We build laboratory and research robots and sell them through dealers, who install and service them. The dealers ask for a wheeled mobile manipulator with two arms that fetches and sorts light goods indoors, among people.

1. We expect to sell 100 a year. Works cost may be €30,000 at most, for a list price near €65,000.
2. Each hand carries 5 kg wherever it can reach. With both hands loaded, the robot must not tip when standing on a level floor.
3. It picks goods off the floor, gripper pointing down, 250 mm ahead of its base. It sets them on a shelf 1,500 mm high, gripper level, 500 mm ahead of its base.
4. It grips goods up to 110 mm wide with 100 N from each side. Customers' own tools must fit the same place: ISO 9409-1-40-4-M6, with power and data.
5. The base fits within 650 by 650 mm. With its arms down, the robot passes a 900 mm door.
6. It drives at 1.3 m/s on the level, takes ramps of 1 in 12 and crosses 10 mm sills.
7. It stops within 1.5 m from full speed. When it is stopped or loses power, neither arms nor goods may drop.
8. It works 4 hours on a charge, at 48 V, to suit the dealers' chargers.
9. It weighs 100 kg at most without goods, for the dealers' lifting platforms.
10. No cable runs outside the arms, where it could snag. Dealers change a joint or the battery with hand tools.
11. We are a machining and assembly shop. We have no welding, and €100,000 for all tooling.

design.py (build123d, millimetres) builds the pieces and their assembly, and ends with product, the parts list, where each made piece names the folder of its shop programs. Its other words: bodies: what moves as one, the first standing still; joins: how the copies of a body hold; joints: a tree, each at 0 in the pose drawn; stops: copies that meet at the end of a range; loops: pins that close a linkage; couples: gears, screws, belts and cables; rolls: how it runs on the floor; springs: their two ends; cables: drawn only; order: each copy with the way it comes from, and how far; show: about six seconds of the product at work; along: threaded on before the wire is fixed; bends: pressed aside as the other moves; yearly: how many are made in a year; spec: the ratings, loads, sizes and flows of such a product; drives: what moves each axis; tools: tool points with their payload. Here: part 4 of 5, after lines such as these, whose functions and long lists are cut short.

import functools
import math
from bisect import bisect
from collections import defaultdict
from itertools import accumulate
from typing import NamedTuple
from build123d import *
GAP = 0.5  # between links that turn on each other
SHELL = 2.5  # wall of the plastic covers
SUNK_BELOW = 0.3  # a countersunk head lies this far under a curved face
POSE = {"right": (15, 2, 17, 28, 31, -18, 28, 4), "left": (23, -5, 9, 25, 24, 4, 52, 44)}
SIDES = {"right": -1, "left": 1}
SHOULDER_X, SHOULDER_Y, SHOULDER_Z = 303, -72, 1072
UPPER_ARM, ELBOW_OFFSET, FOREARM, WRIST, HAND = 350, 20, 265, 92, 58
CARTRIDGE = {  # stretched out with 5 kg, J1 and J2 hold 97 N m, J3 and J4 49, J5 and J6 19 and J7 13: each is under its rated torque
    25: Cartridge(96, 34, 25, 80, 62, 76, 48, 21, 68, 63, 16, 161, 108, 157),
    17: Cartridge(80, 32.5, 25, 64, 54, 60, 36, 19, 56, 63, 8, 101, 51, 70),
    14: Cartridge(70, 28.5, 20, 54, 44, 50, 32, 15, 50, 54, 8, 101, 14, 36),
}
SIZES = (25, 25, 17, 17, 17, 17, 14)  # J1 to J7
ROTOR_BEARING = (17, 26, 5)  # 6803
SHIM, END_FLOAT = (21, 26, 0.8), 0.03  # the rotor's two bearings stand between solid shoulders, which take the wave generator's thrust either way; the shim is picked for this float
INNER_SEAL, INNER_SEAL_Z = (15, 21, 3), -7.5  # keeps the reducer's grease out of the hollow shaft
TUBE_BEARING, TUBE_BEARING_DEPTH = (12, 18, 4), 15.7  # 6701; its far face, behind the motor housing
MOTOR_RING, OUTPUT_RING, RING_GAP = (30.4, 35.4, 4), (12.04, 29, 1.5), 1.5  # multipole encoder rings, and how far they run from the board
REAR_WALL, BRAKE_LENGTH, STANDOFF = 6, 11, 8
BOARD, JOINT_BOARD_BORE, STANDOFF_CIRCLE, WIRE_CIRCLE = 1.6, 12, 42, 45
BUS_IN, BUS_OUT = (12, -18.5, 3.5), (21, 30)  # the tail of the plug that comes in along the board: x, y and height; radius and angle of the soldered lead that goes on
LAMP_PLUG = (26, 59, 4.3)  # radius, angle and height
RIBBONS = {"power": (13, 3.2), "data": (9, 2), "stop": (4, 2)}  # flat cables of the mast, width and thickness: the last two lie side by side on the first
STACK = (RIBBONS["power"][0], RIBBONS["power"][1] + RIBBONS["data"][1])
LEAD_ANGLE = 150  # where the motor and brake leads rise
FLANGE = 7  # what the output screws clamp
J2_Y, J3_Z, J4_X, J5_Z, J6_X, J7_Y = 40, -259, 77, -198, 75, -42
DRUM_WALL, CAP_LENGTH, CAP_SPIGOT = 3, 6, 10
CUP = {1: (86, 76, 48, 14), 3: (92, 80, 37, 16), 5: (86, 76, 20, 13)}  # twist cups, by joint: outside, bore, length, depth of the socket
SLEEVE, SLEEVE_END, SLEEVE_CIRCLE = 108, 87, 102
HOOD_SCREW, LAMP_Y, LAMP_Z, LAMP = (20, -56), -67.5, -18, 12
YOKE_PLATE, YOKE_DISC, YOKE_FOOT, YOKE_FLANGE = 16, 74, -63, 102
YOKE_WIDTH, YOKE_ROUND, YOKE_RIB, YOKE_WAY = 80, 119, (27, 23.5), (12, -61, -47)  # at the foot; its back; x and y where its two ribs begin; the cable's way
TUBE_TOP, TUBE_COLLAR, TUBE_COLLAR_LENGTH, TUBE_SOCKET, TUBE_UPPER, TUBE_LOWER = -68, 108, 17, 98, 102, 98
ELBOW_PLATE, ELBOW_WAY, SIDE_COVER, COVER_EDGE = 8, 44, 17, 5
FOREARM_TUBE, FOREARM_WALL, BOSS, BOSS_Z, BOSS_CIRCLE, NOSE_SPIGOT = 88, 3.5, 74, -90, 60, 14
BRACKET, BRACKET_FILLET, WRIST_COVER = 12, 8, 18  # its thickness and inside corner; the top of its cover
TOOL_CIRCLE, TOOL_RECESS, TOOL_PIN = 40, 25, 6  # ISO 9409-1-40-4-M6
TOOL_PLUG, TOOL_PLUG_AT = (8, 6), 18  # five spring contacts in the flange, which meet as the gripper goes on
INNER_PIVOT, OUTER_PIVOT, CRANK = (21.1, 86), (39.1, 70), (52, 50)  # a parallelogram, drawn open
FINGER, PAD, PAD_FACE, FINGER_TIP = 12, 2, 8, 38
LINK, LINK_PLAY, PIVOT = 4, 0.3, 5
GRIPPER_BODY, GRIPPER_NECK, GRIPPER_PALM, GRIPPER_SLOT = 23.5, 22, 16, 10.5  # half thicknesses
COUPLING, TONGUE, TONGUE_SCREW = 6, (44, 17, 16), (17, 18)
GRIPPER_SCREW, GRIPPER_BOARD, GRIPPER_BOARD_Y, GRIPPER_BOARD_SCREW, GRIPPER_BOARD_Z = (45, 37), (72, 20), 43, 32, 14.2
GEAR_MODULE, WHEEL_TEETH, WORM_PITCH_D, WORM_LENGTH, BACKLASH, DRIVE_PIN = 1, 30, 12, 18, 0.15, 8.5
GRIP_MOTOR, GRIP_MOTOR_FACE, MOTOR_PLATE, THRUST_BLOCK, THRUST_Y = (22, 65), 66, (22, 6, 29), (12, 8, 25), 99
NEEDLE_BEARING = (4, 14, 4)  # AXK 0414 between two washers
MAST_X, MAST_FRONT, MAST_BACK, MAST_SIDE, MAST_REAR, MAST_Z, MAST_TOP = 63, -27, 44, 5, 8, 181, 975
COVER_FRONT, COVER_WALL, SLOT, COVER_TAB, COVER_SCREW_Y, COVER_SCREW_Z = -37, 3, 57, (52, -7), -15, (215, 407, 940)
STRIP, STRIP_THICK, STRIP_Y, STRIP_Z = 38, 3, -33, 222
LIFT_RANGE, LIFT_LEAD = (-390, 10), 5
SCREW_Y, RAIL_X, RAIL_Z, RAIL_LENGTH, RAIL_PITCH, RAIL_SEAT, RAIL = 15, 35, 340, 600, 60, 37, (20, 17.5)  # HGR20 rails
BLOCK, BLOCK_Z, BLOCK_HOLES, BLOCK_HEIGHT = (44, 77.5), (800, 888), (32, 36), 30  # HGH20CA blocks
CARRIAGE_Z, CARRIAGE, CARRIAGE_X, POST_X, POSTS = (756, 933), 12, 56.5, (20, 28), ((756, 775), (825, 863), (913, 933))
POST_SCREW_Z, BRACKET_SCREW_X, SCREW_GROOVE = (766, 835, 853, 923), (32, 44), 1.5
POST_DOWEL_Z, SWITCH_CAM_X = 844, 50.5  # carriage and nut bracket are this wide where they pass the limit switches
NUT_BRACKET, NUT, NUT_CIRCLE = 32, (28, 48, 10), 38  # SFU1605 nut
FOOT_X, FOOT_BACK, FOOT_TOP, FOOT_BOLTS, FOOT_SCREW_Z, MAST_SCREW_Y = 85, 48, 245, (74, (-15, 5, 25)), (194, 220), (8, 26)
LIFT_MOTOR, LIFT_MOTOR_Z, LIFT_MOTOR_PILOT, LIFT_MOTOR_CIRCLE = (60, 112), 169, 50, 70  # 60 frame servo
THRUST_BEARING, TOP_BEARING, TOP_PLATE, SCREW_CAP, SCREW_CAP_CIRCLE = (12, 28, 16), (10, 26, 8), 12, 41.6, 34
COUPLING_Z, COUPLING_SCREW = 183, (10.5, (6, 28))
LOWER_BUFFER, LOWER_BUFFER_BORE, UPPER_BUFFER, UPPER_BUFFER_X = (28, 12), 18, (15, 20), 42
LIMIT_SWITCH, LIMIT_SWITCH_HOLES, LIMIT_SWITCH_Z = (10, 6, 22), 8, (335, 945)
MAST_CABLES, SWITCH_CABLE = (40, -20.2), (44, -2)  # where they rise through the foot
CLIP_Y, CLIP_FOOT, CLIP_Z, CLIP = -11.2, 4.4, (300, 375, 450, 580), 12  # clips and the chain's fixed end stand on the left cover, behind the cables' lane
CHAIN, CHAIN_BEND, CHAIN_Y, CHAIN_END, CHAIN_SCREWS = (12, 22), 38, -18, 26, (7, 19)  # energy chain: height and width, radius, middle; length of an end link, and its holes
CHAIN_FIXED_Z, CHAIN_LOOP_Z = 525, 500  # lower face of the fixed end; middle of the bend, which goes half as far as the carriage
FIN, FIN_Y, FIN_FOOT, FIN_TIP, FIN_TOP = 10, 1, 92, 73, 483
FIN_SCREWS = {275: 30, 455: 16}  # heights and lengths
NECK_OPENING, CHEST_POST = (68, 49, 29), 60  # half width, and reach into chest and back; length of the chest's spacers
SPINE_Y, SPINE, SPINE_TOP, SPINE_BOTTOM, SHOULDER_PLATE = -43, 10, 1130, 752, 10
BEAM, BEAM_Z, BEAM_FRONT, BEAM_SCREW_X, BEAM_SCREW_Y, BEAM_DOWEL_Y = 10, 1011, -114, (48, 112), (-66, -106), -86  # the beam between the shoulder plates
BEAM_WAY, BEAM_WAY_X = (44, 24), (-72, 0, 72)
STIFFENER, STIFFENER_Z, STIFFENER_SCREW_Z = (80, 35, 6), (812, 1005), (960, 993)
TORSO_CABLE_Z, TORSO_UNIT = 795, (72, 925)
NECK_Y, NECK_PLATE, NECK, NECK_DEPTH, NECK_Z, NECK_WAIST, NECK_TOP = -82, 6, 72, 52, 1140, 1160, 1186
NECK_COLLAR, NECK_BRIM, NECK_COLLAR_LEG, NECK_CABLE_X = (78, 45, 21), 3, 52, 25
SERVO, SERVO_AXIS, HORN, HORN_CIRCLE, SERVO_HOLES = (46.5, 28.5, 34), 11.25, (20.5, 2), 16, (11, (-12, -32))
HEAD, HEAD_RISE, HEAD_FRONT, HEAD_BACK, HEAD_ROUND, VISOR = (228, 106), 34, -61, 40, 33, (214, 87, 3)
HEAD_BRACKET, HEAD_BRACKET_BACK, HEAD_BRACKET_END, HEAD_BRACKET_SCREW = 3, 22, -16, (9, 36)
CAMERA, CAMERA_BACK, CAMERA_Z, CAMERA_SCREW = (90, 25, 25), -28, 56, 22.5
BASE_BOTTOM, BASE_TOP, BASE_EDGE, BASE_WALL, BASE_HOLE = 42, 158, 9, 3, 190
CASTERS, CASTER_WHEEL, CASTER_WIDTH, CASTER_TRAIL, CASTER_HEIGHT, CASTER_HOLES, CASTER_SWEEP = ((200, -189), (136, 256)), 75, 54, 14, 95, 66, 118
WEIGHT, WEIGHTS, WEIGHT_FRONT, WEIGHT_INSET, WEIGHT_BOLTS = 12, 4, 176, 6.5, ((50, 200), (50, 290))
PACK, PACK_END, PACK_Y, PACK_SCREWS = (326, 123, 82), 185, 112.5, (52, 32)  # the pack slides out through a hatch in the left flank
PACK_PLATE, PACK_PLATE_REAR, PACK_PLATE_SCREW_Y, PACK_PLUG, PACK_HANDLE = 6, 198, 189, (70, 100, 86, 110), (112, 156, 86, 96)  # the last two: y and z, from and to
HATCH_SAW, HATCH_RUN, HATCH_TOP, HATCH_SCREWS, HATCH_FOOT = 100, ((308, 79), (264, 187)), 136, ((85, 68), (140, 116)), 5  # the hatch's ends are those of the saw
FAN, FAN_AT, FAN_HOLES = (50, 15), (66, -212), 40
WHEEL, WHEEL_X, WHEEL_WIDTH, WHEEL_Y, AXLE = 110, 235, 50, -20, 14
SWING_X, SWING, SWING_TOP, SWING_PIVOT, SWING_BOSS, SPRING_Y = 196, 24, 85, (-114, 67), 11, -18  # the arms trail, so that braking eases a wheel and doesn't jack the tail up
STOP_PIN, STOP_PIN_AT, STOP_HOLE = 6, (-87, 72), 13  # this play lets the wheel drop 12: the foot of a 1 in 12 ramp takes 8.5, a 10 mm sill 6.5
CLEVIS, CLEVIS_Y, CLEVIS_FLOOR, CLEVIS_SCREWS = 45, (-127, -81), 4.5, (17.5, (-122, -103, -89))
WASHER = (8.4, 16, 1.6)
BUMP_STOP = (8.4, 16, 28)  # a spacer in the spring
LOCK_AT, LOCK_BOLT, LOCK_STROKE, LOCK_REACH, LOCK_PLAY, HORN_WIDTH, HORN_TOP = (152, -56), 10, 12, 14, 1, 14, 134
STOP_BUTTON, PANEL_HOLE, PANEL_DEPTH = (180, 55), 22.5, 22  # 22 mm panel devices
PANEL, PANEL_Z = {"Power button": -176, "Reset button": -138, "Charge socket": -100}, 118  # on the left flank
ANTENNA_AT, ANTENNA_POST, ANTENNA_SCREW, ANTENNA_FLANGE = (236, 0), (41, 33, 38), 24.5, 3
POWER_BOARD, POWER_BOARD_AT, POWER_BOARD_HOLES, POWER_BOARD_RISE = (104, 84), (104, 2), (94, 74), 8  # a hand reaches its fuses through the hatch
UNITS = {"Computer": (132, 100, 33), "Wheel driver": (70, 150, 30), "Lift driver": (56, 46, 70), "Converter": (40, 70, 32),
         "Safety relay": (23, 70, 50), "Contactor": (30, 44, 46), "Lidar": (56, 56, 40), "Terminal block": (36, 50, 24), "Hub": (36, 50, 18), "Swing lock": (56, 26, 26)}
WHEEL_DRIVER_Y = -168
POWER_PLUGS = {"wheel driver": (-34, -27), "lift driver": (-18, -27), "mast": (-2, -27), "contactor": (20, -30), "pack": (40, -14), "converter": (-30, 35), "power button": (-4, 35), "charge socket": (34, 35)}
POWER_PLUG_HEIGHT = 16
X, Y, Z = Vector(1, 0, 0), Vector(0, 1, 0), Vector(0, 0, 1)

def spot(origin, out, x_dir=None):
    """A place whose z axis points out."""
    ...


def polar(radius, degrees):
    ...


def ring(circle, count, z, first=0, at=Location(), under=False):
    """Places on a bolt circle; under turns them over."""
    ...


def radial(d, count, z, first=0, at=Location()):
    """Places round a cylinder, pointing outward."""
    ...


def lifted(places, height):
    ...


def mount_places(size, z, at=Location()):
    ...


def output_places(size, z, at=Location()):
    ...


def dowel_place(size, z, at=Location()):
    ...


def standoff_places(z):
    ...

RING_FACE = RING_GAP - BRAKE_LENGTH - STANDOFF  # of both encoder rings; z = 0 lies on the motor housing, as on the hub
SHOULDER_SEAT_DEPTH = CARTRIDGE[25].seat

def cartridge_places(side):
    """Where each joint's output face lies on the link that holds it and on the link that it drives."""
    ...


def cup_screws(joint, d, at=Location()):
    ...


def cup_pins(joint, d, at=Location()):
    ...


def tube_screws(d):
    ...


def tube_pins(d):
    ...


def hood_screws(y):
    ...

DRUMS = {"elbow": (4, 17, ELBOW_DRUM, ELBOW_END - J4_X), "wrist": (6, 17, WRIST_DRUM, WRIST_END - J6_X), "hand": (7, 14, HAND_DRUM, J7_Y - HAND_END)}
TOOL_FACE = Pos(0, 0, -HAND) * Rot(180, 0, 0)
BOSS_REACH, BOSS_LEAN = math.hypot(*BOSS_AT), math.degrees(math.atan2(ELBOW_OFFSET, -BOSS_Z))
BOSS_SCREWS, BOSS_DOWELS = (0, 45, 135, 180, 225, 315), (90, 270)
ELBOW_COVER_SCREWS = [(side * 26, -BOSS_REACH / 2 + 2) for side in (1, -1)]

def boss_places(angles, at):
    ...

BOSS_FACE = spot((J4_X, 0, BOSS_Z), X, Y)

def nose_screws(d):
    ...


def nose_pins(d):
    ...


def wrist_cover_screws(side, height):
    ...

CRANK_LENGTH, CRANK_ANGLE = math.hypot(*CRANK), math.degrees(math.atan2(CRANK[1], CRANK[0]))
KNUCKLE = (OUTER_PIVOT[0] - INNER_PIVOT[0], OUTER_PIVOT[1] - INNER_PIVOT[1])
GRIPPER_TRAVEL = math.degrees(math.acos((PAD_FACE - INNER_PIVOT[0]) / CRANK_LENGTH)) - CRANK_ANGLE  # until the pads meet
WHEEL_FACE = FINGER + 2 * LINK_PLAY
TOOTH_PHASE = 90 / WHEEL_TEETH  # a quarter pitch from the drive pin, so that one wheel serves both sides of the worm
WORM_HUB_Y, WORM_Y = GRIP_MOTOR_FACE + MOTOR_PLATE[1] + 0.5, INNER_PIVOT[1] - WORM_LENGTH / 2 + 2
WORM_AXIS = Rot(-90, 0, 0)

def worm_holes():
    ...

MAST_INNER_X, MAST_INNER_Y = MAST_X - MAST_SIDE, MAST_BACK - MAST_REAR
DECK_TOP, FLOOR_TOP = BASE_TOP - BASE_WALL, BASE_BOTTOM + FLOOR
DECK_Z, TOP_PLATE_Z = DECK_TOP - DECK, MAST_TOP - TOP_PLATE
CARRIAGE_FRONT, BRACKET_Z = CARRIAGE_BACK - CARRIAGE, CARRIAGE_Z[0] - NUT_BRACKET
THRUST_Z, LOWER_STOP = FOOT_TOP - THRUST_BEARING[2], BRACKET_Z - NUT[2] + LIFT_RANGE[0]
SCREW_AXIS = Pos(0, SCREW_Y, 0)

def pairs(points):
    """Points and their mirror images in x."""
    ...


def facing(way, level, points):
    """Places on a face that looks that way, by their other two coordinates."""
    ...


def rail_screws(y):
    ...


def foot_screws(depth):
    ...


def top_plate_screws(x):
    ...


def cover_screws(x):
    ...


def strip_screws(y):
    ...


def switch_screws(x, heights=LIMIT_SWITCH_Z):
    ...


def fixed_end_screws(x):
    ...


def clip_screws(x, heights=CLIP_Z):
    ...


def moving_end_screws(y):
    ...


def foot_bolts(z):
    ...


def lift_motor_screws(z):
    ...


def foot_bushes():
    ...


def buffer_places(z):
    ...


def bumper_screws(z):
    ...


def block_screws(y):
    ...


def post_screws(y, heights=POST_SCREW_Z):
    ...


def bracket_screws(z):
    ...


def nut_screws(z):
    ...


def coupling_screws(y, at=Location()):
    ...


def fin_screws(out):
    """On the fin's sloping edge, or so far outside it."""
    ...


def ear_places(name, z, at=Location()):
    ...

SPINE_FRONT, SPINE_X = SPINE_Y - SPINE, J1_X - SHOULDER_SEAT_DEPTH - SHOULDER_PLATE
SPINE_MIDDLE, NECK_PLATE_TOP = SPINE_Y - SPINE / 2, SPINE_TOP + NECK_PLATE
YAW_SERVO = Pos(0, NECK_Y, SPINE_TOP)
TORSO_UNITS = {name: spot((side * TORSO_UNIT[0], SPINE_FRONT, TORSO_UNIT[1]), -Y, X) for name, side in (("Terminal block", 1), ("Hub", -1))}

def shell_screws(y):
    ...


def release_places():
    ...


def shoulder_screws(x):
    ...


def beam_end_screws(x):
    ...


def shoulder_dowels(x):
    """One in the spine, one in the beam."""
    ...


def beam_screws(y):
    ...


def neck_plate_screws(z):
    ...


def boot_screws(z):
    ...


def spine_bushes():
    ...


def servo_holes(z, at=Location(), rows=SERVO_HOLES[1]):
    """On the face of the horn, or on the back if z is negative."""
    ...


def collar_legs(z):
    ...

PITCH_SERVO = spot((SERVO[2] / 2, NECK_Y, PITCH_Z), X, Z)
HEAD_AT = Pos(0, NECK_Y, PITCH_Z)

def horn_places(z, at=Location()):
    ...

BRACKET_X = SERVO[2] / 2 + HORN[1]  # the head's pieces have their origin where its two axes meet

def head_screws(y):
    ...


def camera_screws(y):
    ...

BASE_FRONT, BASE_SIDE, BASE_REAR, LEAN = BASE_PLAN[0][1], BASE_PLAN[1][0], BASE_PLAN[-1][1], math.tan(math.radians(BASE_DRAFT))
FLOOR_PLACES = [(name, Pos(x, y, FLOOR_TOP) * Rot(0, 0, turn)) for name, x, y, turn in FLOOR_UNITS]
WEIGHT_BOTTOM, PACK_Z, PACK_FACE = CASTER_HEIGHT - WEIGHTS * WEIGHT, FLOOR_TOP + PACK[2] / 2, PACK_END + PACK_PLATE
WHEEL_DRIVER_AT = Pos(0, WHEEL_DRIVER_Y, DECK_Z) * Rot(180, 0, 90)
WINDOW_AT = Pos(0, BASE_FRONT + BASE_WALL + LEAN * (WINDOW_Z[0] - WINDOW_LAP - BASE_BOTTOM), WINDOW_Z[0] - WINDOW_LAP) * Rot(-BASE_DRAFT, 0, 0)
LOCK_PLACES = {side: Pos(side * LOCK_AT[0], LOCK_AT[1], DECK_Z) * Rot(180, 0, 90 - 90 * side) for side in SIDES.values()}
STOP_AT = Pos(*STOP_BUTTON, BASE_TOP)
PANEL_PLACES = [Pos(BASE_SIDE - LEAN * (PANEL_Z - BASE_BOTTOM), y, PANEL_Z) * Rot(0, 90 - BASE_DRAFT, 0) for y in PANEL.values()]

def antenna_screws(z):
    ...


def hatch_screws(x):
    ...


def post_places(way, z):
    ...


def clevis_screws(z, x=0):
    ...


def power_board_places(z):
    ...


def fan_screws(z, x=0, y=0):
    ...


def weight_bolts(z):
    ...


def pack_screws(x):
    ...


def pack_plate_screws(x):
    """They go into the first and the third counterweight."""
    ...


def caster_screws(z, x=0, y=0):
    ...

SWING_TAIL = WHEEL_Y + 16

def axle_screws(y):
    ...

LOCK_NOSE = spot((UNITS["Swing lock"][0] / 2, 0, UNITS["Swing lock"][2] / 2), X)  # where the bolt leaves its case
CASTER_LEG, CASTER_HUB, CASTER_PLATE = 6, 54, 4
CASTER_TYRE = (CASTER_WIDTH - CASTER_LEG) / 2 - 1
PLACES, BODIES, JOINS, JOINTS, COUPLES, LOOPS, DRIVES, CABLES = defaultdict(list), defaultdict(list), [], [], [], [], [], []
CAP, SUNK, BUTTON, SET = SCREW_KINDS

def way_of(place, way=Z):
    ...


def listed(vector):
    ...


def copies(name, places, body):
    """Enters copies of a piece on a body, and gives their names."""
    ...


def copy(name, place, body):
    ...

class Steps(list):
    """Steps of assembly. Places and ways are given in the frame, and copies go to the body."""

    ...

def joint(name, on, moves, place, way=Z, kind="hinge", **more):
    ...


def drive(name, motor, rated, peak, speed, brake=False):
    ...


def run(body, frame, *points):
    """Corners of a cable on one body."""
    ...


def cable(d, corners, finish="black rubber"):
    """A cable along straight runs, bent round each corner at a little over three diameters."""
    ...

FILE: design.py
# ---------------------------------------------------------------- base
def build_suspension(steps, side, name):
    x, arm, wheel = side * SWING_X, f"{name} swing arm", f"{name} wheel"
    axle = spot((side * WHEEL_X, WHEEL_Y, WHEEL / 2), X * side, Y)
    group = Steps(arm, Pos(x, 0, 0))
    lever = group.put("Swing arm")
    seat, = group.spring_seats("Washer M8", WASHER[2], 10, facing(Z, SWING_TOP, [(0, SPRING_Y)]))
    motor = copy("Hub motor stator", axle, arm), copy("Hub motor rotor", axle, wheel), copy("Hub motor tyre", axle, wheel)
    group.bring(list(motor), X * side)
    group.screws(SET, 6, 10, axle_screws(SWING_TAIL))
    group.on("base")
    clevis = group.put("Clevis", way=-Z)
    group.dowels(10, CLEVIS, facing(X, CLEVIS / 2, [SWING_PIVOT]), clevis, 0)
    stop_pin, = group.dowels(STOP_PIN, CLEVIS, facing(X, CLEVIS / 2, [STOP_PIN_AT]), clevis, 0)
    steps.fit(f"{name} drive", group, Z, 90)
    steps.screws(SUNK, 5, 16, clevis_screws(BASE_BOTTOM, x), 5)
    joint(arm, "base", arm, Pos(x, *SWING_PIVOT), X, range=[-SWING_DROP, SWING_RISE], after={f"{name} swing lock": -LOCK_STROKE})  # it drops over a hollow
    STOPS.append({"joint": arm, "at": -SWING_DROP, "between": [lever, stop_pin]})
    joint(wheel, arm, wheel, axle, Z * side)
    drive(wheel, motor[:2], 6, 15, 1560, brake=True)
    WHEELS.append([wheel, motor[2]])
    SPRINGS.append({"copy": steps.put("Wheel spring", Pos(x, SPRING_Y, SWING_TOP), Z), "from": [arm, [x, SPRING_Y, SWING_TOP]], "to": ["base", [x, SPRING_Y, DECK_Z]]})
    end = side * (SWING_X - SWING / 2)
    cable(6.5, run(arm, Location(), (end, WHEEL_Y, WHEEL / 2)) + run("base", Location(), (side * 163, WHEEL_Y, WHEEL / 2), (side * 163, WHEEL_Y, 102), (side * 135, -78, 102), (side * 66, -106, 132), (side * 66, DRIVER_REAR, 132)))
    return seat


def build_caster(steps, name, x, y):
    """Its screws go through spacers or counterweights into the deck."""
    top, fork, wheel = Pos(x, y, CASTER_HEIGHT), f"{name} caster fork", f"{name} caster wheel"
    axle = spot((x, y + CASTER_TRAIL, CASTER_WHEEL / 2), X)
    tyres = copies("Caster tyre", [axle * Pos(0, 0, way * (CASTER_WIDTH - CASTER_TYRE) / 2) for way in (1, -1)], wheel)
    steps.bring([copy("Caster plate", top, "base"), copy("Caster fork", top, fork), copy("Caster hub", axle, wheel), *tyres], -Z)
    steps.screws(CAP, 6, 60, caster_screws(CASTER_HEIGHT - CASTER_PLATE, x, y))
    joint(f"{name} swivel", "base", fork, top)
    joint(f"{name} caster", fork, wheel, axle)
    WHEELS.append([f"{name} caster", *tyres])


def build_chassis(steps):
    steps.put("Floor plate")
    steps.each("Base post", post_places(Z, FLOOR_TOP))
    steps.screws(SUNK, 8, 25, post_places(-Z, BASE_BOTTOM), 5)
    for name, at in FLOOR_PLACES:
        steps.put(name, at, Z, 110)
        steps.screws(CAP, 4, 8, ear_places(name, 2, at), 100)
    steps.each("Spacer", power_board_places(FLOOR_TOP), 110)
    steps.put("Power board", Pos(*POWER_BOARD_AT, FLOOR_TOP + POWER_BOARD_RISE), Z, 110)
    steps.screws(CAP, 3, 6, power_board_places(FLOOR_TOP + POWER_BOARD_RISE + BOARD), 100)
    steps.put("Fan", Pos(*FAN_AT, FLOOR_TOP), Z, 110)
    steps.screws(CAP, 3, 20, fan_screws(FLOOR_TOP + FAN[1], *FAN_AT), 100)
    seats = {name: build_suspension(steps, side, name) for name, side in SIDES.items()}
    deck = Steps("base")
    deck.put("Deck plate")
    deck.put("Wheel driver", WHEEL_DRIVER_AT, -Z)
    deck.screws(CAP, 4, 8, ear_places("Wheel driver", 2, WHEEL_DRIVER_AT))
    for k in range(WEIGHTS):
        deck.put("Counterweight", Pos(0, 0, DECK_Z - (k + 1) * WEIGHT), -Z)
    for name, side in SIDES.items():
        at, bolt = LOCK_PLACES[side], f"{name} lock bolt"
        lock = copy("Swing lock", at, "base"), copy("Lock bolt", at * LOCK_NOSE, bolt)
        deck.bring(list(lock), -Z)
        deck.screws(CAP, 4, 8, ear_places("Swing lock", 2, at))
        joint(f"{name} swing lock", "base", bolt, at * LOCK_NOSE, kind="slide", range=[-LOCK_STROKE, 0])
        drive(f"{name} swing lock", lock, 8, 20, 400)
    deck.each("Caster spacer", [place for at in pairs(CASTERS[:1]) for place in caster_screws(DECK_Z, *at)])
    for name, side in SIDES.items():
        stop, = deck.spring_seats("Bump stop", BUMP_STOP[2], 35, facing(-Z, DECK_Z, [(side * SWING_X, SPRING_Y)]))
        STOPS.append({"joint": f"{name} swing arm", "at": SWING_RISE, "between": [seats[name], stop]})
        for end, (x, y) in zip(("front", "rear"), CASTERS):
            build_caster(deck, f"{name} {end}", side * x, y)
    for k in range(WEIGHTS):
        deck.put("Lower weight", Pos(0, 0, CASTER_HEIGHT - (k + 1) * WEIGHT), -Z, 100)
    deck.screws(CAP, 8, 60, weight_bolts(WEIGHT_BOTTOM))
    steps.fit("deck", deck, Z, 160)
    steps.screws(SUNK, 8, 25, post_places(Z, DECK_TOP))

def build_pack(steps):
    """The pack goes in last, and is plugged in before the hatch is shut; that plug is the main isolator."""
    group = Steps("base")
    group.put("Battery pack")
    group.put("Battery plate", way=X)
    group.screws(CAP, 5, 14, pack_screws(PACK_FACE))
    steps.on("base", Location())
    steps.fit("pack", group, X, 440)
    steps.screws(CAP, 5, 14, pack_plate_screws(PACK_FACE))
    steps.put("Hatch", way=X, travel=100)
    steps.screws(CAP, 4, 10, hatch_screws(PACK_FACE + HATCH_FOOT), 90)


def build_lift(steps):
    lift, rotor = Steps("base"), "lift screw"
    foot = lift.put("Mast foot")
    lift.each("Mast bush", foot_bushes(), join=(foot, "press"))
    lift.bearing("Thrust bearing", SCREW_AXIS * Pos(0, 0, THRUST_Z), Z, rotor)
    cap = lift.put("Screw cap", SCREW_AXIS * Pos(0, 0, FOOT_TOP), Z)
    lift.screws(CAP, 3, 12, ring(SCREW_CAP_CIRCLE, 6, FOOT_TOP + 6, 0, SCREW_AXIS), 70)
    lower = lift.put("Lower buffer", SCREW_AXIS * Pos(0, 0, LOWER_STOP - LOWER_BUFFER[1]), Z, join=(cap, "glue"))
    screw, nut = lift.enter("Ball screw", SCREW_AXIS, rotor), lift.enter("Ball nut", SCREW_AXIS * Pos(0, 0, BRACKET_Z), "torso")
    lift.bring([screw, nut], Z, 140)
    lift.on(rotor)
    lift.put("Lock nut", SCREW_AXIS * Pos(0, 0, THRUST_Z), -Z, 90)
    coupling = lift.put("Lift coupling", SCREW_AXIS * Pos(0, 0, COUPLING_Z), -Z, 90, (screw, "clamp"))
    motor = lift.enter("Lift motor", SCREW_AXIS * Pos(0, 0, LIFT_MOTOR_Z), "base"), lift.enter("Lift motor shaft", SCREW_AXIS * Pos(0, 0, LIFT_MOTOR_Z))
    lift.bring(list(motor), -Z)
    lift.screws(CAP, 3, 10, coupling_screws(-4, SCREW_AXIS * Pos(0, 0, COUPLING_Z)))
    JOINS.append([coupling, motor[1], "clamp"])
    lift.on("base")
    lift.screws(CAP, 5, 14, lift_motor_screws(LIFT_MOTOR_Z - 7), 110)
    lift.on("torso")
    lift.put("Nut bracket", way=Z, travel=260)
    lift.screws(CAP, 5, 20, nut_screws(BRACKET_Z - NUT[2]), 10)

    mast = Steps("base")
    mast.put("Mast")
    mast.bring(copies("Rail", [Pos(x, RAIL_SEAT, RAIL_Z) for x in (RAIL_X, -RAIL_X)], "base"), -Y, 80)
    mast.screws(CAP, 5, 16, rail_screws(RAIL_SEAT - RAIL[1] + 8.5))
    for z in BLOCK_Z:
        mast.bring(copies("Rail block", [Pos(x, RAIL_SEAT, z) for x in (RAIL_X, -RAIL_X)], "torso"), Z, 230)
    for z in LIMIT_SWITCH_Z:
        mast.put("Limit switch", Pos(MAST_INNER_X, 0, z), -Y, 80)
    mast.screws(SUNK, 3, 10, switch_screws(MAST_X))
    lift.on("base")
    lift.fit("mast", mast, Y, 100)
    lift.screws(SUNK, 6, 16, foot_screws(0))
    lift.on("torso")
    carriage = lift.put("Carriage", way=-Y)
    lift.screws(CAP, 5, 12, block_screws(CARRIAGE_FRONT + 5.5))
    lift.screws(CAP, 5, 40, bracket_screws(BRACKET_Z), 10)
    lift.put("Moving chain end", way=-Y)
    lift.screws(CAP, 3, 8, moving_end_screws(CARRIAGE_FRONT - 3))

    lift.on("base")
    _, top_ring = lift.bearing("Bearing 6000", SCREW_AXIS * Pos(0, 0, TOP_PLATE_Z), Z, rotor)
    JOINS.append([top_ring, screw, "press"])
    top = Steps("base")
    top.put("Top plate")
    upper = top.each("Upper buffer", buffer_places(TOP_PLATE_Z))
    top.put("Mast bumper", way=Z)
    top.screws(CAP, 4, 16, bumper_screws(TOP_PLATE_Z))
    lift.fit("mast top", top, Z)
    lift.screws(SUNK, 5, 12, top_plate_screws(MAST_X))
    front = Steps("base")
    strip = front.put("Slot strip")
    BENDS.append([front.put("Slot brush", way=Y, join=(strip, "glue")), carriage])
    lift.fit("strip", front, -Y)
    lift.screws(SUNK, 3, 10, sum(strip_screws(STRIP_Y - STRIP_THICK), []))
    cover = Steps("base")
    cover.put("Mast cover left")
    cover.put("Fixed chain end", way=-X)
    cover.bring(copies("Cable clip", [Pos(0, 0, z) for z in CLIP_Z], "base"), -X)
    cover.screws(SUNK, 3, 12, fixed_end_screws(MAST_INNER_X) + clip_screws(MAST_INNER_X))
    lift.fit("left mast cover", cover, -Y)
    lift.put("Mast cover right", way=-Y)
    lift.screws(BUTTON, 5, 10, [cover_screws(side * MAST_X)[0] for side in SIDES.values()])
    steps.fit("lift", lift, Z, 130)
    steps.screws(CAP, 8, 35, foot_bolts(MAST_Z))

    joint("lift", "base", "torso", SCREW_AXIS * Pos(0, 0, BRACKET_Z), kind="slide", range=list(LIFT_RANGE))
    joint(rotor, "base", rotor, SCREW_AXIS * Pos(0, 0, FOOT_TOP))
    COUPLES.append({"follows": rotor, "drive": "lift", "ratio": -360 / LIFT_LEAD, "between": [screw, nut], "unit": True})
    STOPS.extend({"joint": "lift", "at": at, "between": pair} for at, pair in zip(LIFT_RANGE, ([nut, lower], [carriage, upper[0]])))
    drive("lift", motor, 1400, 4000, 200, brake=True)


def build_base_covers(steps):
    group = Steps("base")
    shell = group.put("Base shell")
    group.put("Lidar window", WINDOW_AT, Y, 30, (shell, "glue"))
    for name, at in zip(("Stop button", *PANEL), (STOP_AT, *PANEL_PLACES)):
        group.put(name, at, way_of(at))
        group.put("Panel nut", at * Pos(0, 0, -BASE_WALL), -way_of(at))
    steps.fit("base shell", group, Z, 960)
    for name, side in SIDES.items():
        group = Steps("base", Pos(side * ANTENNA_AT[0], ANTENNA_AT[1], BASE_TOP))
        post = group.put("Antenna post")
        group.put("Antenna", Pos(0, 0, ANTENNA_POST[2] - 20), -Z, join=(post, "glue"))
        steps.fit(f"{name} antenna", group, Z)
    steps.screws(BUTTON, 3, 12, antenna_screws(BASE_TOP + ANTENNA_FLANGE))
    collar = steps.put("Foot collar", way=Z, travel=830)
    for side in SIDES.values():
        steps.on("base", Location())
        steps.screws(BUTTON, 5, 10, cover_screws(side * MAST_X)[1:])
        steps.on("base", Pos(0, FIN_Y, 0) * Rot(0, 0, 90 - 90 * side))
        steps.put("Fin", way=X)
        for length, place in zip(FIN_SCREWS.values(), fin_screws(-SUNK_BELOW)):
            steps.screws(SUNK, 3, length, [place])
    steps.on("base", Location())
    steps.put("Slot shoe", way=Z, travel=20, join=(collar, "glue"))


# ---------------------------------------------------------------- arms
def build_cartridge(name, size, case, held, output, turned_body):
    """A joint cartridge, built aside: case and output are its two places, each on its body."""
    c, rotor_body, behind = CARTRIDGE[size], f"{name} rotor", Rot(180, 0, 0)
    steps = Steps(held, case)
    housing = steps.put(f"Motor housing {size}")
    steps.put("Lead bush", Pos(*polar(c.leads, LEAD_ANGLE), c.brake_z), -Z, join=(housing, "press"))
    stator = steps.put(f"Stator {size}", way=Z, join=(housing, "glue"))
    _, rear_ring = steps.bearing("Bearing 6803", Pos(0, 0, c.wall_z - ROTOR_BEARING[2]), Z, rotor_body)
    group = Steps(rotor_body, case)
    shaft = group.put(f"Rotor shaft {size}")
    rotor = group.put(f"Rotor {size}", way=-Z, join=(shaft, "glue"))
    _, front_ring = group.bearing("Bearing 6803", Pos(0, 0, c.bearing_z - ROTOR_BEARING[2]), Z, rotor_body, held=held)
    steps.fit(rotor_body, group, Z, 80)
    group = Steps(held, case)
    plate = group.put(f"Front plate {size}")
    group.put("Bearing shim", Pos(0, 0, c.bearing_z + END_FLOAT), -Z, join=(plate, "glue"))
    steps.fit(f"{name} front plate", group, Z)
    steps.put("Shaft seal", Pos(0, 0, c.bearing_z + 1), Z, join=(plate, "press"))
    wave, flex, spline = steps.enter(f"Wave generator {size}", body=rotor_body), steps.enter(f"Flexspline {size}"), copy(f"Circular spline {size}", output, turned_body)
    steps.bring([wave, flex, spline], Z)
    steps.screws(CAP, 3, c.ring_width + 5, ring(c.mount_circle, 2, c.ring_z))
    brake_body, brake_disc = ("Strong brake body", "Strong brake disc") if name.endswith(("upper arm twist", "elbow")) else (f"Brake body {size}", f"Brake disc {size}")
    steps.bring([steps.enter(brake_body, Pos(0, 0, c.brake_z)), steps.enter(brake_disc, Pos(0, 0, c.brake_z), rotor_body)], -Z)
    steps.each("Standoff", standoff_places(c.brake_z - BRAKE_LENGTH))
    steps.on(rotor_body)
    hub = steps.put("Encoder hub", Pos(0, 0, c.brake_z), -Z, join=(shaft, "glue"))
    tail_ring, _ = steps.bearing("Bearing 6701", Pos(0, 0, c.brake_z - TUBE_BEARING_DEPTH), -Z, turned_body)
    JOINS.append([tail_ring, hub, "glue"])
    steps.put("Motor encoder ring", Pos(0, 0, c.brake_z + RING_FACE), -Z, join=(hub, "glue"))
    steps.on(turned_body, output)
    steps.put("Inner seal", Pos(0, 0, INNER_SEAL_Z), Z, join=(spline, "press"))
    tube = steps.put(f"Cable tube {size}", way=Z, travel=100, join=(spline, "press"))
    steps.put(f"Tube liner {size}", Pos(0, 0, c.board_z + RING_GAP), -Z, 100, (tube, "press"))
    steps.put("Output encoder ring", Pos(0, 0, c.brake_z + RING_FACE), -Z, join=(tube, "glue"))
    steps.dowels(3, 10, dowel_place(size, 0), spline, 5)
    steps.on(held, case)
    board = steps.put("Hand board" if size == SIZES[-1] else "Joint board", Pos(0, 0, c.board_z) * behind, -Z)
    steps.screws(CAP, 3, 6, standoff_places(c.board_z - BOARD))
    steps.put("Bus grip", Pos(0, 0, c.board_z - BOARD) * behind, -Z, join=(board, "press"))
    JOINS.extend([piece, shaft, "press"] for piece in (rear_ring, front_ring, wave))
    joint(rotor_body, held, rotor_body, case)
    COUPLES.append({"follows": rotor_body, "drive": name, "ratio": c.ratio, "between": [wave, flex if held.endswith("hand") else spline], "unit": True})
    motor_lead, pads, brake_lead = polar(c.leads, LEAD_ANGLE), polar(WIRE_CIRCLE / 2, LEAD_ANGLE), polar(WIRE_CIRCLE / 2, LEAD_ANGLE + 32)
    cable(4.5, run(held, case, (*motor_lead, c.wall_z + 1.5), (*motor_lead, c.brake_z - 3.5), (*pads, c.board_z + 3.5), (*pads, c.board_z)))
    cable(2, run(held, case, (*brake_lead, c.brake_z - BRAKE_LENGTH), (*brake_lead, c.board_z)), "red rubber")
    return steps, (stator, rotor)


# name, range and speed; the two bends of the wrist end before its links meet
AXES = (("shoulder pitch", (-175, 175), 150), ("shoulder roll", (-15, 150), 150), ("upper arm twist", (-175, 175), 180), ("elbow", (0, 135), 180),
        ("forearm twist", (-175, 175), 200), ("wrist pitch", (-95, 95), 200), ("wrist yaw", (-75, 75), 200))
LINKS = ("shoulder", "upper arm", "elbow link", "forearm", "wrist", "wrist link", "hand")


def link_frames(side, pose):
    """The frames of the torso's shoulder and of the seven links."""
    q1, q2, q3, q4, q5, q6, q7, _ = pose
    moves = [Rot(-q1, 0, 0), Rot(0, -side * q2, 0), Pos(0, 0, -UPPER_ARM) * Rot(0, 0, side * q3), Pos(0, -ELBOW_OFFSET, 0) * Rot(-q4, 0, 0) * Pos(0, ELBOW_OFFSET, 0),
             Pos(0, 0, -FOREARM) * Rot(0, 0, side * q5), Rot(-q6, 0, 0), Pos(0, 0, -WRIST) * Rot(0, side * q7, 0)]
    return list(accumulate(moves, lambda frame, move: frame * move, initial=Pos(side * SHOULDER_X, SHOULDER_Y, SHOULDER_Z)))


class Arm:
    def __init__(self, name):
        self.name, self.side, self.pose = name, SIDES[name], POSE[name]
        self.frames, self.bodies = link_frames(self.side, self.pose), ["torso", *(f"{name} {link}" for link in LINKS)]
        self.other_way = Rot(0, 0, 90 - 90 * self.side)  # turns a piece of the left arm round for the right

    def link(self, k):
        return self.bodies[k], self.frames[k]

    def ends(self, k):
        """Joint k: its size, the body and place of its case, and those of its output. The hand holds its own joint."""
        size, (case, output) = SIZES[k - 1], cartridge_places(self.side)[k - 1]
        held, turning = (k, k - 1) if k == 7 else (k - 1, k)
        return size, self.bodies[held], self.frames[held] * case, self.bodies[turning], self.frames[turning] * output

    def cartridge(self, steps, k):
        """Builds joint k and screws it into its seat."""
        (axis, (low, high), speed), (size, held, case, turning, output), s = AXES[k - 1], self.ends(k), self.side
        name, way = f"{self.name} {axis}", way_of(self.frames[k], (-X, -Y * s, Z * s, -X, Z * s, -X, Y * s)[k - 1])
        group, motor = build_cartridge(name, size, case, held, output, turning)
        COUPLES[-1]["ratio"] *= round(way.dot(way_of(case))) * (-1 if k == 7 else 1)
        joint(name, self.bodies[k - 1], self.bodies[k], Pos(case.position), way, range=[low - self.pose[k - 1], high - self.pose[k - 1]])
        drive(name, motor, CARTRIDGE[size].rated, CARTRIDGE[size].peak, speed, brake=True)
        steps.on(held, case)
        steps.fit(name, group, Z, 110)
        steps.screws(CAP, 3, CARTRIDGE[size].ring_width + 15, mount_places(size, CARTRIDGE[size].ring_z), 10)

    def output_screws(self, steps, k, thick=FLANGE):
        size, _, _, turning, output = self.ends(k)
        steps.on(turning, output)
        steps.screws(CAP, 3, 12 if thick == FLANGE else 14, output_places(size, thick))

    def twist(self, steps, k, housing, place):
        """The cup on the output of joint k, and the housing in its socket."""
        _, _, _, turning, output = self.ends(k)
        steps.on(turning, output)
        steps.put(f"Twist cup J{k}", way=Z)
        self.output_screws(steps, k)
        link = copy(housing, self.frames[k] * place, turning)
        steps.bring([link], Z)
        steps.screws(SUNK, 4, 10, lifted(cup_screws(k, CUP[k][0]), -SUNK_BELOW), 5)
        steps.spring_pins(4, 10, cup_pins(k, CUP[k][0]), link)

    def cap(self, steps, drum):
        k, _, outside, end = DRUMS[drum]
        _, held, case, _, _ = self.ends(k)
        steps.on(held, case)
        steps.put(f"{drum.title()} cap", Pos(0, 0, end) * Rot(0, 180, 0), -Z)
        steps.screws(SUNK, 3, 8, lifted(radial(outside, 3, end + CAP_SPIGOT / 2, 180), 0.1 - SUNK_BELOW), 5)

    def build_root(self, steps):
        group = Steps("torso")
        group.put("Shoulder plate", Pos(0 if self.side > 0 else -2 * SPINE_X - SHOULDER_PLATE, 0, 0))
        self.cartridge(group, 1)
        group.put("Root sleeve", way=Z, travel=90)
        group.screws(CAP, 3, 16, ring(SLEEVE_CIRCLE, 4, -SHOULDER_SEAT_DEPTH - SHOULDER_PLATE, under=True))
        steps.on("torso", Location())
        steps.fit(f"{self.name} root", group, X * self.side, 90)
        face = self.side * (SPINE_X + SHOULDER_PLATE)
        steps.screws(CAP, 5, 20, shoulder_screws(face) + beam_end_screws(face))

    def build(self, steps):
        name, s, out = self.name, self.side, X * self.side
        self.twist(steps, 1, "Shoulder housing", Rot(0, 90 - 90 * s, 0))
        self.cartridge(steps, 2)
        steps.on(*self.link(2))
        yoke = steps.put("Shoulder yoke", way=Y, travel=120)
        self.output_screws(steps, 2)
        group = Steps(*self.link(2))
        hood = group.put(f"Hood {name} front")
        group.each("Insert M3", hood_screws(J2_Y + GAP), join=(hood, "press"))
        group.put("Lamp", spot((0, LAMP_Y, LAMP_Z), -Y), -Y, join=(hood, "glue"))
        steps.on(*self.link(2))
        steps.fit(f"{name} hood", group, -Y, 120)
        steps.put(f"Hood {name} rear", way=Y, travel=80)
        steps.screws(CAP, 3, 25, hood_screws(J2_Y + YOKE_PLATE + SHELL), 20)

        group = Steps(*self.link(2))
        group.put("Upper tube")
        self.cartridge(group, 3)
        steps.fit(f"{name} upper tube", group, -Z)
        steps.screws(SUNK, 4, 10, lifted(tube_screws(TUBE_COLLAR), -SUNK_BELOW), 5)
        steps.spring_pins(4, 10, tube_pins(TUBE_COLLAR), yoke)

        self.twist(steps, 3, f"Elbow housing {name}", Location())
        self.cartridge(steps, 4)
        self.cap(steps, "elbow")
        steps.on(*self.link(4))
        plate = spot((s * (J4_X + ELBOW_PLATE / 2), -ELBOW_OFFSET, 0), X, Y) * Pos(0, 0, -ELBOW_PLATE / 2)
        steps.put("Elbow plate", plate, out)
        self.output_screws(steps, 4, ELBOW_PLATE)
        group = Steps(self.bodies[4], self.frames[4] * self.other_way)
        head = group.put("Forearm head")
        group.dowels(4, 16, boss_places(BOSS_DOWELS, BOSS_FACE), head, 7.5)
        steps.on(self.bodies[4], group.frame)
        steps.fit(f"{name} forearm head", group, -X, 140)
        steps.screws(CAP, 4, 16, lifted(boss_places(BOSS_SCREWS, BOSS_FACE), ELBOW_PLATE))
        steps.on(self.bodies[4], self.frames[4] * Pos(s * J4_X, -ELBOW_OFFSET, 0) * Rot(BOSS_LEAN, 0, 0) * spot((0, 0, 0), out, Y * s))
        steps.put("Elbow cover", way=Z)
        steps.screws(SUNK, 3, 16, [Pos(*at, SIDE_COVER) for at in ELBOW_COVER_SCREWS])

        group = Steps(*self.link(4))
        nose = group.put("Forearm nose")
        self.cartridge(group, 5)
        steps.on(*self.link(4))
        steps.fit(f"{name} forearm nose", group, -Z, 70)
        steps.screws(SUNK, 3, 8, lifted(nose_screws(FOREARM_TUBE), 0.1 - SUNK_BELOW), 5)
        steps.spring_pins(3, 8, nose_pins(FOREARM_TUBE), nose)

        self.twist(steps, 5, "Wrist housing", self.other_way)
        self.cartridge(steps, 6)
        self.cap(steps, "wrist")
        steps.on(*self.link(6))
        steps.put(f"Wrist bracket {name}", way=out, travel=130)
        self.output_screws(steps, 6)
        group = Steps(*self.link(7))
        hand = group.put("Hand housing")
        group.dowels(TOOL_PIN, 12, ring(TOOL_CIRCLE, 1, 0, 0, TOOL_FACE), hand, 5.5)
        group.put("Tool socket", ring(2 * TOOL_PLUG_AT, 1, 0, 270, TOOL_FACE)[0], -Z, join=(hand, "glue"))
        self.cartridge(group, 7)
        self.cap(group, "hand")
        steps.on(*self.link(7))
        steps.fit(f"{name} hand", group, Y, 100)
        self.output_screws(steps, 7)
        steps.on(*self.link(6))
        steps.put(f"Wrist cover {name}", way=out - Y)
        steps.screws(SUNK, 3, 16, wrist_cover_screws(s, WRIST_COVER))
        self.build_gripper(steps)

    def build_finger(self, steps, way, label, half, worm):
        """One finger with its wheel and links; way is the side of the gripper that it stands on."""
        hand, frame, shut, turned_over = self.bodies[7], steps.frame, self.pose[7], Rot(0, 90 - 90 * way, 0)
        inner, outer, finger = (f"{self.name} {label} {body}" for body in ("crank", "rocker", "finger"))
        crank = turned_over * Pos(*INNER_PIVOT) * Rot(0, 0, CRANK_ANGLE + shut)
        rocker = turned_over * Pos(*OUTER_PIVOT) * Rot(0, 0, shut)
        tip = turned_over * Pos(*INNER_PIVOT) * Pos(*polar(CRANK_LENGTH, CRANK_ANGLE + shut))
        lower, upper, up = Pos(0, 0, -WHEEL_FACE / 2 - LINK), Pos(0, 0, WHEEL_FACE / 2), Z * way
        group = Steps(inner, frame)
        link = group.put("Inner link", crank * lower)
        pins = group.dowels(4, 20, [crank * Pos(DRIVE_PIN, 0)], link, 10) + group.dowels(PIVOT, 20, [tip], link, 10)
        wheel = group.put("Worm wheel", crank * Rot(90 - 90 * way, 0, 0), up)
        group.on(finger)
        jaw = group.put("Finger", tip, up)
        group.put("Finger pad", tip * spot((PAD - PAD_FACE, 0, 0), -X, Y), -X * way, join=(jaw, "glue"))
        group.on(inner)
        link = group.put("Inner link", crank * upper, up)
        JOINS.extend([pin, link, "press"] for pin in pins)
        pair = Steps(outer, frame)
        link = pair.put("Outer link", rocker * lower)
        pins = pair.dowels(PIVOT, 20, [tip * Pos(*KNUCKLE)], link, 10)
        group.fit(outer, pair, -up)
        group.on(outer)
        group.put("Outer link", rocker * upper, up, join=(pins[0], "press"))
        steps.fit(finger, group, X * way)
        steps.dowels(PIVOT, 30, [Pos(way * x, y) for x, y in (INNER_PIVOT, OUTER_PIVOT)], half, 15)
        joint(inner, hand, inner, frame * crank)
        joint(outer, hand, outer, frame * rocker)
        joint(finger, inner, finger, frame * tip)
        LOOPS.append({"between": [finger, outer], "at": listed((frame * tip * Pos(*KNUCKLE)).position), "axis": listed(way_of(frame))})
        COUPLES.append({"follows": inner, "drive": f"{self.name} grip", "ratio": 1 / WHEEL_TEETH, "between": [wheel, worm]})

    def build_gripper(self, steps):
        hand, spindle, shut = self.bodies[7], f"{self.name} worm", self.pose[7]
        frame = self.gripper = self.frames[7] * TOOL_FACE * Rot(90, 0, 0)
        face, spin = WORM_AXIS * Pos(0, 0, GRIP_MOTOR_FACE), Rot(0, 0, WHEEL_TEETH * (CRANK_ANGLE + shut + TOOTH_PHASE - 180))
        steps.on(hand, frame)
        coupling = steps.put("Gripper coupling", way=Y)
        steps.screws(CAP, 6, 16, ring(TOOL_CIRCLE, 4, COUPLING, 45, WORM_AXIS))
        steps.put("Tool plug", ring(2 * TOOL_PLUG_AT, 1, 0, 270, WORM_AXIS, under=True)[0], Y, join=(coupling, "glue"))

        unit = Steps(hand, frame)
        unit.put("Motor plate")
        motor = unit.enter("Grip motor", face), unit.enter("Grip motor shaft", face * spin, spindle)
        unit.bring(list(motor), -Y)
        unit.screws(CAP, 2, 10, ring(16, 2, MOTOR_PLATE[1], 90, face))
        unit.on(spindle)
        hub = WORM_AXIS * Pos(0, 0, WORM_HUB_Y) * spin
        worm = unit.put("Worm", hub, Y)
        unit.screws(SET, 3, 3, [hub * place for place in lifted(worm_holes()[0].places, -0.1)], 15)
        unit.on(hand)
        unit.put("Needle bearing", WORM_AXIS * Pos(0, 0, THRUST_Y - NEEDLE_BEARING[2]), Y)
        unit.put("Thrust block", way=Y)

        lid = Steps(hand, frame)
        half = lid.put("Gripper half")
        lid.put("Gripper board", Pos(0, GRIPPER_BOARD_Y, GRIPPER_BOARD_Z - BOARD), -Z)
        lid.screws(CAP, 2.5, 5, facing(-Z, GRIPPER_BOARD_Z - BOARD, pairs([(GRIPPER_BOARD_SCREW, GRIPPER_BOARD_Y)])))
        body, halves = Steps(hand, frame), (Location(), Rot(0, 180, 0))
        body.put("Gripper half", halves[1])
        body.fit(spindle, unit, Z)
        body.fit(f"{self.name} gripper lid", lid, Z)
        body.screws(CAP, 4, 25, [at * Pos(*GRIPPER_SCREW, GRIPPER_NECK - 5) for at in halves])
        for way, label in ((1, "first"), (-1, "second")):
            self.build_finger(body, way, label, half, worm)
        steps.fit(f"{self.name} gripper", body, Y, 40)
        steps.screws(CAP, 4, 30, [at * Pos(*TONGUE_SCREW, GRIPPER_NECK - 5) for at in halves])
        joint(f"{self.name} grip", hand, spindle, frame * face, range=[-shut * WHEEL_TEETH, round((GRIPPER_TRAVEL - shut) * WHEEL_TEETH - 1)])
        drive(f"{self.name} grip", motor, 0.4, 1.2, 700)  # at the peak, 105 N on each pad
        TOOLS.append({"on": half, "at": listed((frame * Pos(0, INNER_PIVOT[1] + CRANK_LENGTH + 12)).position), "payload_kg": 5})

    def wire(self):
        """The bus is loose single cores of fine strands: two of 2.5 mm2, 2.8 across, and four thin ones. They bunch to 6 in the 9 bore of a shaft's PTFE liner, where a twist only
        lays them round each other, and lie side by side in bends. Each cartridge has its lead soldered to its board, gripped in the board's bore and laid through its own hollow shaft
        on the bench, so that no plug has to pass a bore; the lead plugs into the next board. J1 has a feed of its own, and the leads of J6 and J7 meet in a pair of plugs under the wrist cover."""
        s, (plug_x, plug_y, plug_z) = self.side, BUS_IN

        def on(k, *points):
            return run(*self.link(k), *[(s * x, y, z) for x, y, z in points])

        def into(k, reach=14, *before):
            """The way into the plug of a board; before are heights above it."""
            size, held, case, _, _ = self.ends(k)
            z = CARTRIDGE[size].board_z - BOARD - plug_z
            return run(held, case, *[(plug_x + reach, plug_y, z - rise) for rise in (*before, 0)], (plug_x, plug_y, z))

        def shaft(k):
            size, held, case, turning, output = self.ends(k)
            lead, back = polar(*BUS_OUT), CARTRIDGE[size].board_z - BOARD
            return run(held, case, (*lead, back), (*lead, back - 10.5), (0, 0, back - 10.5), (0, 0, back + 12)) + run(turning, output, (0, 0, -6))

        def feed(way, lane):
            """From the terminal block up through the shoulder beam."""
            x, y, z = TORSO_UNITS["Terminal block"].position + (way - BEAM_WAY_X[-1] + 4 * s, -14, 25)
            across = [(x - 10, lane, z + 30), (20 - way, lane, z + 30)] * (s < 0)
            return run("torso", Location(), (x, y, z), (x, y, z + 12), *across, (s * way, BEAM_DOWEL_Y, BEAM_Z - 14), (s * way, BEAM_DOWEL_Y, BEAM_Z + 13))

        behind, way, elbow_x, wrist_x, wrist_y = J2_Y + YOKE_PLATE + 4, sum(YOKE_WAY[1:]) / 2, J4_X + SIDE_COVER - 4.2, J6_X + BRACKET + 2, J7_Y - BRACKET - 2
        root = run("torso", Location(), (s * 64, SHOULDER_Y, SHOULDER_Z - 24), (s * 64, SHOULDER_Y, SHOULDER_Z), (s * 100, SHOULDER_Y, SHOULDER_Z))
        for corners in (feed(80, -104) + into(1),
                        feed(64, -97) + root + on(1, (-110, 0, 0), (-75, -13, 0), (-44.5, -13, 0), (-44.5, -31, 0)) + into(2, 18),
                        shaft(2) + on(2, (0, behind, 0), (0, behind, way), (0, 26, way), (0, 26, -90)) + into(3, 14, 20),
                        shaft(3) + on(3, (0, 0, 52)) + into(4),
                        shaft(4) + on(4, (elbow_x, -ELBOW_OFFSET, 0), (elbow_x, 0, BOSS_Z), (40, 0, BOSS_Z)) + into(5, 14, 24),
                        shaft(5) + on(5, (0, 0, 46)) + into(6),
                        shaft(6) + on(6, (wrist_x, 0, 0), (wrist_x, J7_Y - 5.5, -55), (J6_X + 5.5, wrist_y, -60), (0, wrist_y, -WRIST)) + shaft(7)[::-1],
                        into(7)[::-1] + on(7, (0, TOOL_PLUG_AT, -28.5), (0, TOOL_PLUG_AT, TOOL_PLUG[1] - HAND)),
                        run(self.bodies[7], self.gripper, (0, TOOL_PLUG[1], TOOL_PLUG_AT), (0, 20, TOOL_PLUG_AT), (0, GRIPPER_BOARD_Y - 9, GRIPPER_BOARD_Z + 2.3))):
            cable(3, corners)
        size, held, case, _, _ = self.ends(3)
        lamp_plug = [(*polar(*LAMP_PLUG[:2]), CARTRIDGE[size].board_z - BOARD - LAMP_PLUG[2] - rise) for rise in (20, 0)]
        cable(1.5, on(2, (0, LAMP_Y + 5, LAMP_Z - LAMP / 2), (0, LAMP_Y + 7.5, -44), (0, -36, -54), (0, -36, -100)) + run(held, case, *lamp_plug), "white rubber")
        cable(2, run(self.bodies[7], self.gripper, (GRIP_MOTOR[0] / 2, 30, 0), (20, 30, 0), (20, GRIPPER_BOARD_Y, 3), (20, GRIPPER_BOARD_Y, GRIPPER_BOARD_Z - BOARD)))


# ---------------------------------------------------------------- torso and head
def build_torso(steps):
    """The frame is built aside with its shoulders, neck and back, and hung on the carriage; the chest closes it."""
    group = Steps("torso")
    spine = group.put("Spine")
    group.each("Mast bush", spine_bushes(), join=(spine, "press"))
    for name, at in TORSO_UNITS.items():
        group.put(name, at, -Y)
        group.screws(CAP, 4, 8, ear_places(name, 2, at))
    group.put("Stiffener", way=-Y)
    group.screws(CAP, 4, 16, post_screws(SPINE_FRONT - STIFFENER[2], STIFFENER_SCREW_Z))
    beam = group.put("Shoulder beam", way=-Y)
    group.screws(SUNK, 5, 20, beam_screws(SPINE_Y))
    for x in (SPINE_X, -SPINE_X):
        for place, piece in zip(shoulder_dowels(x), (spine, beam)):
            group.dowels(6, 20, [place], piece, SHOULDER_PLATE - 0.5)
    build_head(group)
    for arm in ARMS:
        arm.build_root(group)
    back = Steps("torso")
    back.put("Back")
    back.each("Release button", release_places())
    back.bring(copies("Panel nut", lifted(release_places(), -SHELL), "torso"), -Y)
    group.fit("back", back, Y, 130)
    steps.on("torso", Location())
    steps.dowels(4, 16, post_screws(SPINE_Y, [POST_DOWEL_Z]), "Carriage-1", 7.5)
    steps.fit("torso frame", group, -Y, 130)
    steps.screws(CAP, 4, 20, post_screws(SPINE_FRONT, POST_SCREW_Z[:1]))
    steps.screws(CAP, 4, 25, post_screws(SPINE_FRONT - STIFFENER[2], POST_SCREW_Z[1:]))
    group = Steps("torso")
    chest = group.put("Chest")
    group.each("Insert M4", shell_screws(SPINE_FRONT - CHEST_POST), join=(chest, "press"))
    group.each("Chest post", shell_screws(SPINE_FRONT - CHEST_POST))
    steps.fit("chest", group, -Y, 120)
    steps.screws(CAP, 4, 20, shell_screws(SPINE_Y + SHELL), 100)
    steps.put("Boot", way=-Z)
    steps.screws(CAP, 4, 16, boot_screws(SPINE_BOTTOM - 8), 20)


def build_head(steps):
    def servo(steps, name, at, held, turning, way, axis, limits):
        motor = copy("Servo case", at, held), copy("Servo horn", at, turning)
        steps.bring(list(motor), way)
        joint(name, held, turning, at, axis, range=limits)
        drive(name, motor, 1, 4, 90)

    steps.on("torso", Location())
    group = Steps("torso")
    plate = group.put("Neck plate")
    group.put("Neck bush", Pos(NECK_CABLE_X, NECK_Y, SPINE_TOP), Z, join=(plate, "press"))
    servo(group, "head yaw", YAW_SERVO, "torso", "neck", -Z, Z, [-90, 90])
    group.screws(CAP, 2.5, 10, servo_holes(NECK_PLATE, YAW_SERVO))
    steps.fit("neck plate", group, Z)
    steps.screws(CAP, 4, 14, neck_plate_screws(NECK_PLATE_TOP))
    steps.on("neck")
    steps.put("Neck", way=Z)
    steps.screws(CAP, 2, 6, horn_places(HORN[1] + 3, YAW_SERVO), 70)
    group = Steps("torso")
    collar = group.put("Neck collar")
    group.each("Insert M3", collar_legs(NECK_PLATE_TOP), join=(collar, "press"))
    steps.on("torso")
    steps.fit("neck collar", group, Z, 70)
    steps.screws(CAP, 3, 10, collar_legs(SPINE_TOP), 5)
    steps.on("neck")
    servo(steps, "head pitch", PITCH_SERVO, "neck", "head", Z, Z, [-10, 25])
    steps.screws(CAP, 2.5, 8, servo_holes(-SERVO[2] - 4, PITCH_SERVO, SERVO_HOLES[1][:1]))
    steps.on("head", HEAD_AT)
    steps.put("Head bracket", way=X)
    steps.screws(CAP, 2, 6, horn_places(BRACKET_X + HEAD_BRACKET, spot((0, 0, 0), X, Z)))
    group = Steps("head", HEAD_AT)
    shell = group.put("Head shell")
    group.each("Insert M4", head_screws(HEAD_BRACKET_BACK), 100, (shell, "press"))
    steps.fit("head shell", group, Z, 80)
    steps.screws(CAP, 4, 10, head_screws(HEAD_BRACKET_BACK - HEAD_BRACKET), 90)
    steps.put("Camera", way=-Y)
    steps.screws(CAP, 3, 8, camera_screws(CAMERA_BACK + 4), 70)
    steps.put("Visor", spot((0, HEAD_FRONT + VISOR[2], HEAD_RISE), -Y, X), -Y, join=(shell, "glue"))


WHEELS, SPRINGS, STOPS, TOOLS, BENDS = [], [], [], [], []
SWING_RISE, SWING_DROP = 7, 7.3  # degrees, until the two screws' heads meet, and until the stop pin bears
DRIVER_REAR = WHEEL_DRIVER_Y + UNITS["Wheel driver"][0] / 2  # the face of its plugs
ORDER, ARMS = Steps("base"), [Arm(name) for name in SIDES]
build_chassis(ORDER)
build_lift(ORDER)
build_base_covers(ORDER)
build_torso(ORDER)
for arm in ARMS:
    arm.build(ORDER)
    arm.wire()
build_pack(ORDER)

# ---------------------------------------------------------------- cables of the base, the mast and the torso
def fixed(*points):
    return run("base", Location(), *points)


def carried(*points):
    return run("torso", Location(), *points)


def socket(name, *heights, pin=(0, 0)):
    """A plug of the power board, or one of its pins, and points above it."""
    x, y = map(sum, zip(POWER_BOARD_AT, POWER_PLUGS[name], pin))
    return [(x, y, z) for z in (FLOOR_TOP + POWER_BOARD_RISE + BOARD + POWER_PLUG_HEIGHT, *heights)]


def port(x, *heights):
    """A plug on the computer's front, a point before it."""
    return [(x, -86, 64), *((x, -97, z) for z in (64, *heights))]


def panel(name):
    return BASE_SIDE - PANEL_DEPTH - 2, PANEL[name], PANEL_Z


def layer(name):
    """How far a flat cable lies from the middle of the stack: across it, toward the power cable, and along its width."""
    wide, thick = RIBBONS[name]
    return ((STACK[1] - thick) / 2 + 0.05) * (1 if name == "power" else -1), (STACK[0] - wide) / 2 * (1 if name == "data" else -1)


def under_foot(name, z):
    return *map(sum, zip(MAST_CABLES, layer(name))), z


def up_the_mast(name):
    """The stack rises through the foot and under the clips on the left cover, and turns over into the fixed end of the energy chain."""
    (across, _), (x, y, _), top = layer(name), under_foot(name, 0), CHAIN_FIXED_Z + CHAIN_END
    rising, falling, crown = COVER_TAB[0] - STACK[1] / 2 - 0.1 + across, POST_X[1] + 1 + STACK[1] / 2 - across, top + 60 + across
    return [(x, y, FOOT_TOP + 10), (rising, y, FOOT_TOP + 36), (rising, y, crown), (falling, y, crown), (falling, y, top + 36), (CHAIN_BEND - across, y, top + 10), (CHAIN_BEND - across, y, top)]


def into_torso(name, ahead):
    """From the moving end of the chain, on edge through the slot and the spine."""
    (across, along), y, slot = layer(name), under_foot(name, 0)[1], -sum(POST_X) / 2
    x, z = across - CHAIN_BEND, TORSO_CABLE_Z + along
    return [(x, y, CARRIAGE_Z[0]), (x, y, z - 16), (slot + across, -27, z), (slot + across, ahead, z)]


def service_loop(x, y, radius, low, high):
    """One loose turn round the neck's boss, which winds up and opens as the head turns."""
    turn = [(u, NECK_Y + v, low + (high - low) * k / 8) for k in range(1, 8) for u, v in [polar(radius, 45 * k)]]
    return carried((x, y, low), *turn[:4]) + run("neck", Location(), *turn[4:], (x, y, high))


def wire_power():
    """Pack and contactors have single cores of 10 mm2, the drivers 2 x 2.5 mm2."""
    y, plug = PACK_PLUG[0], PACK_END + 15
    for pin, lane, z, finish in ((3.6, 14, 98, "red rubber"), (-3.6, 8, 106, "black rubber")):
        cable(6.5, fixed(*socket("pack", z, pin=(0, pin)), (plug, lane, z), (plug, y, z)), finish)
    cable(6.5, fixed(*socket("contactor", 104, pin=(3.6, 0)), (105, -82, 84), (105, -122, 84)), "red rubber")
    cable(6.5, fixed((91, -122, 84), (91, -100, 84), (49, -100, 84), (49, -122, 84)), "red rubber")
    cable(6.5, fixed(*socket("contactor", 110, pin=(-3.6, 0)), (40, -86, 110), (35, -110, 84), (35, -122, 84)), "red rubber")
    cable(7, fixed(*socket("wheel driver", 122), (50, -110, 122), (50, DRIVER_REAR, 122)), "red rubber")
    cable(7, fixed(*socket("lift driver", 98), (52, -54, 98), (28, -54, 98)), "red rubber")
    cable(7, fixed((0, -39, 103), (0, SCREW_Y - LIFT_MOTOR[0] / 2 - 3, 103)), "orange rubber")
    cable(3, fixed(*socket("converter", 88), (44, 10, 88), (44, -28, 88), (-40, -28, 88), (-88, -60, 94), (-88, -140, 94), (-88, -140, 82)), "red rubber")
    cable(3, fixed(*socket("power button", 124), (114, -30, 124), (114, -84, 124), (140, -116, 124), (200, -124, 124), (200, PANEL["Power button"], PANEL_Z), panel("Power button")))
    cable(5, fixed(*socket("charge socket", 120), (174, 0, 120), (173, -26, 111), (174, -96, 111), (215, PANEL["Charge socket"], PANEL_Z), panel("Charge socket")))
    cable(2, fixed((-92, -166, 82), (-92, -166, 108), (-52, -166, 108), (-52, -166, 100)))  # 24 V to the safety relay
    cable(2, fixed((-80, -172, 82), (-80, -172, 104), (-56, -190, 104), (FAN_AT[0] - 12, -190, 104), (FAN_AT[0] - 12, -188.5, FLOOR_TOP + FAN[1])))  # to the fan
    cable(3, fixed(*port(-102, 94), (-102, -116, 94), (-102, -116, 82)))  # and to the computer
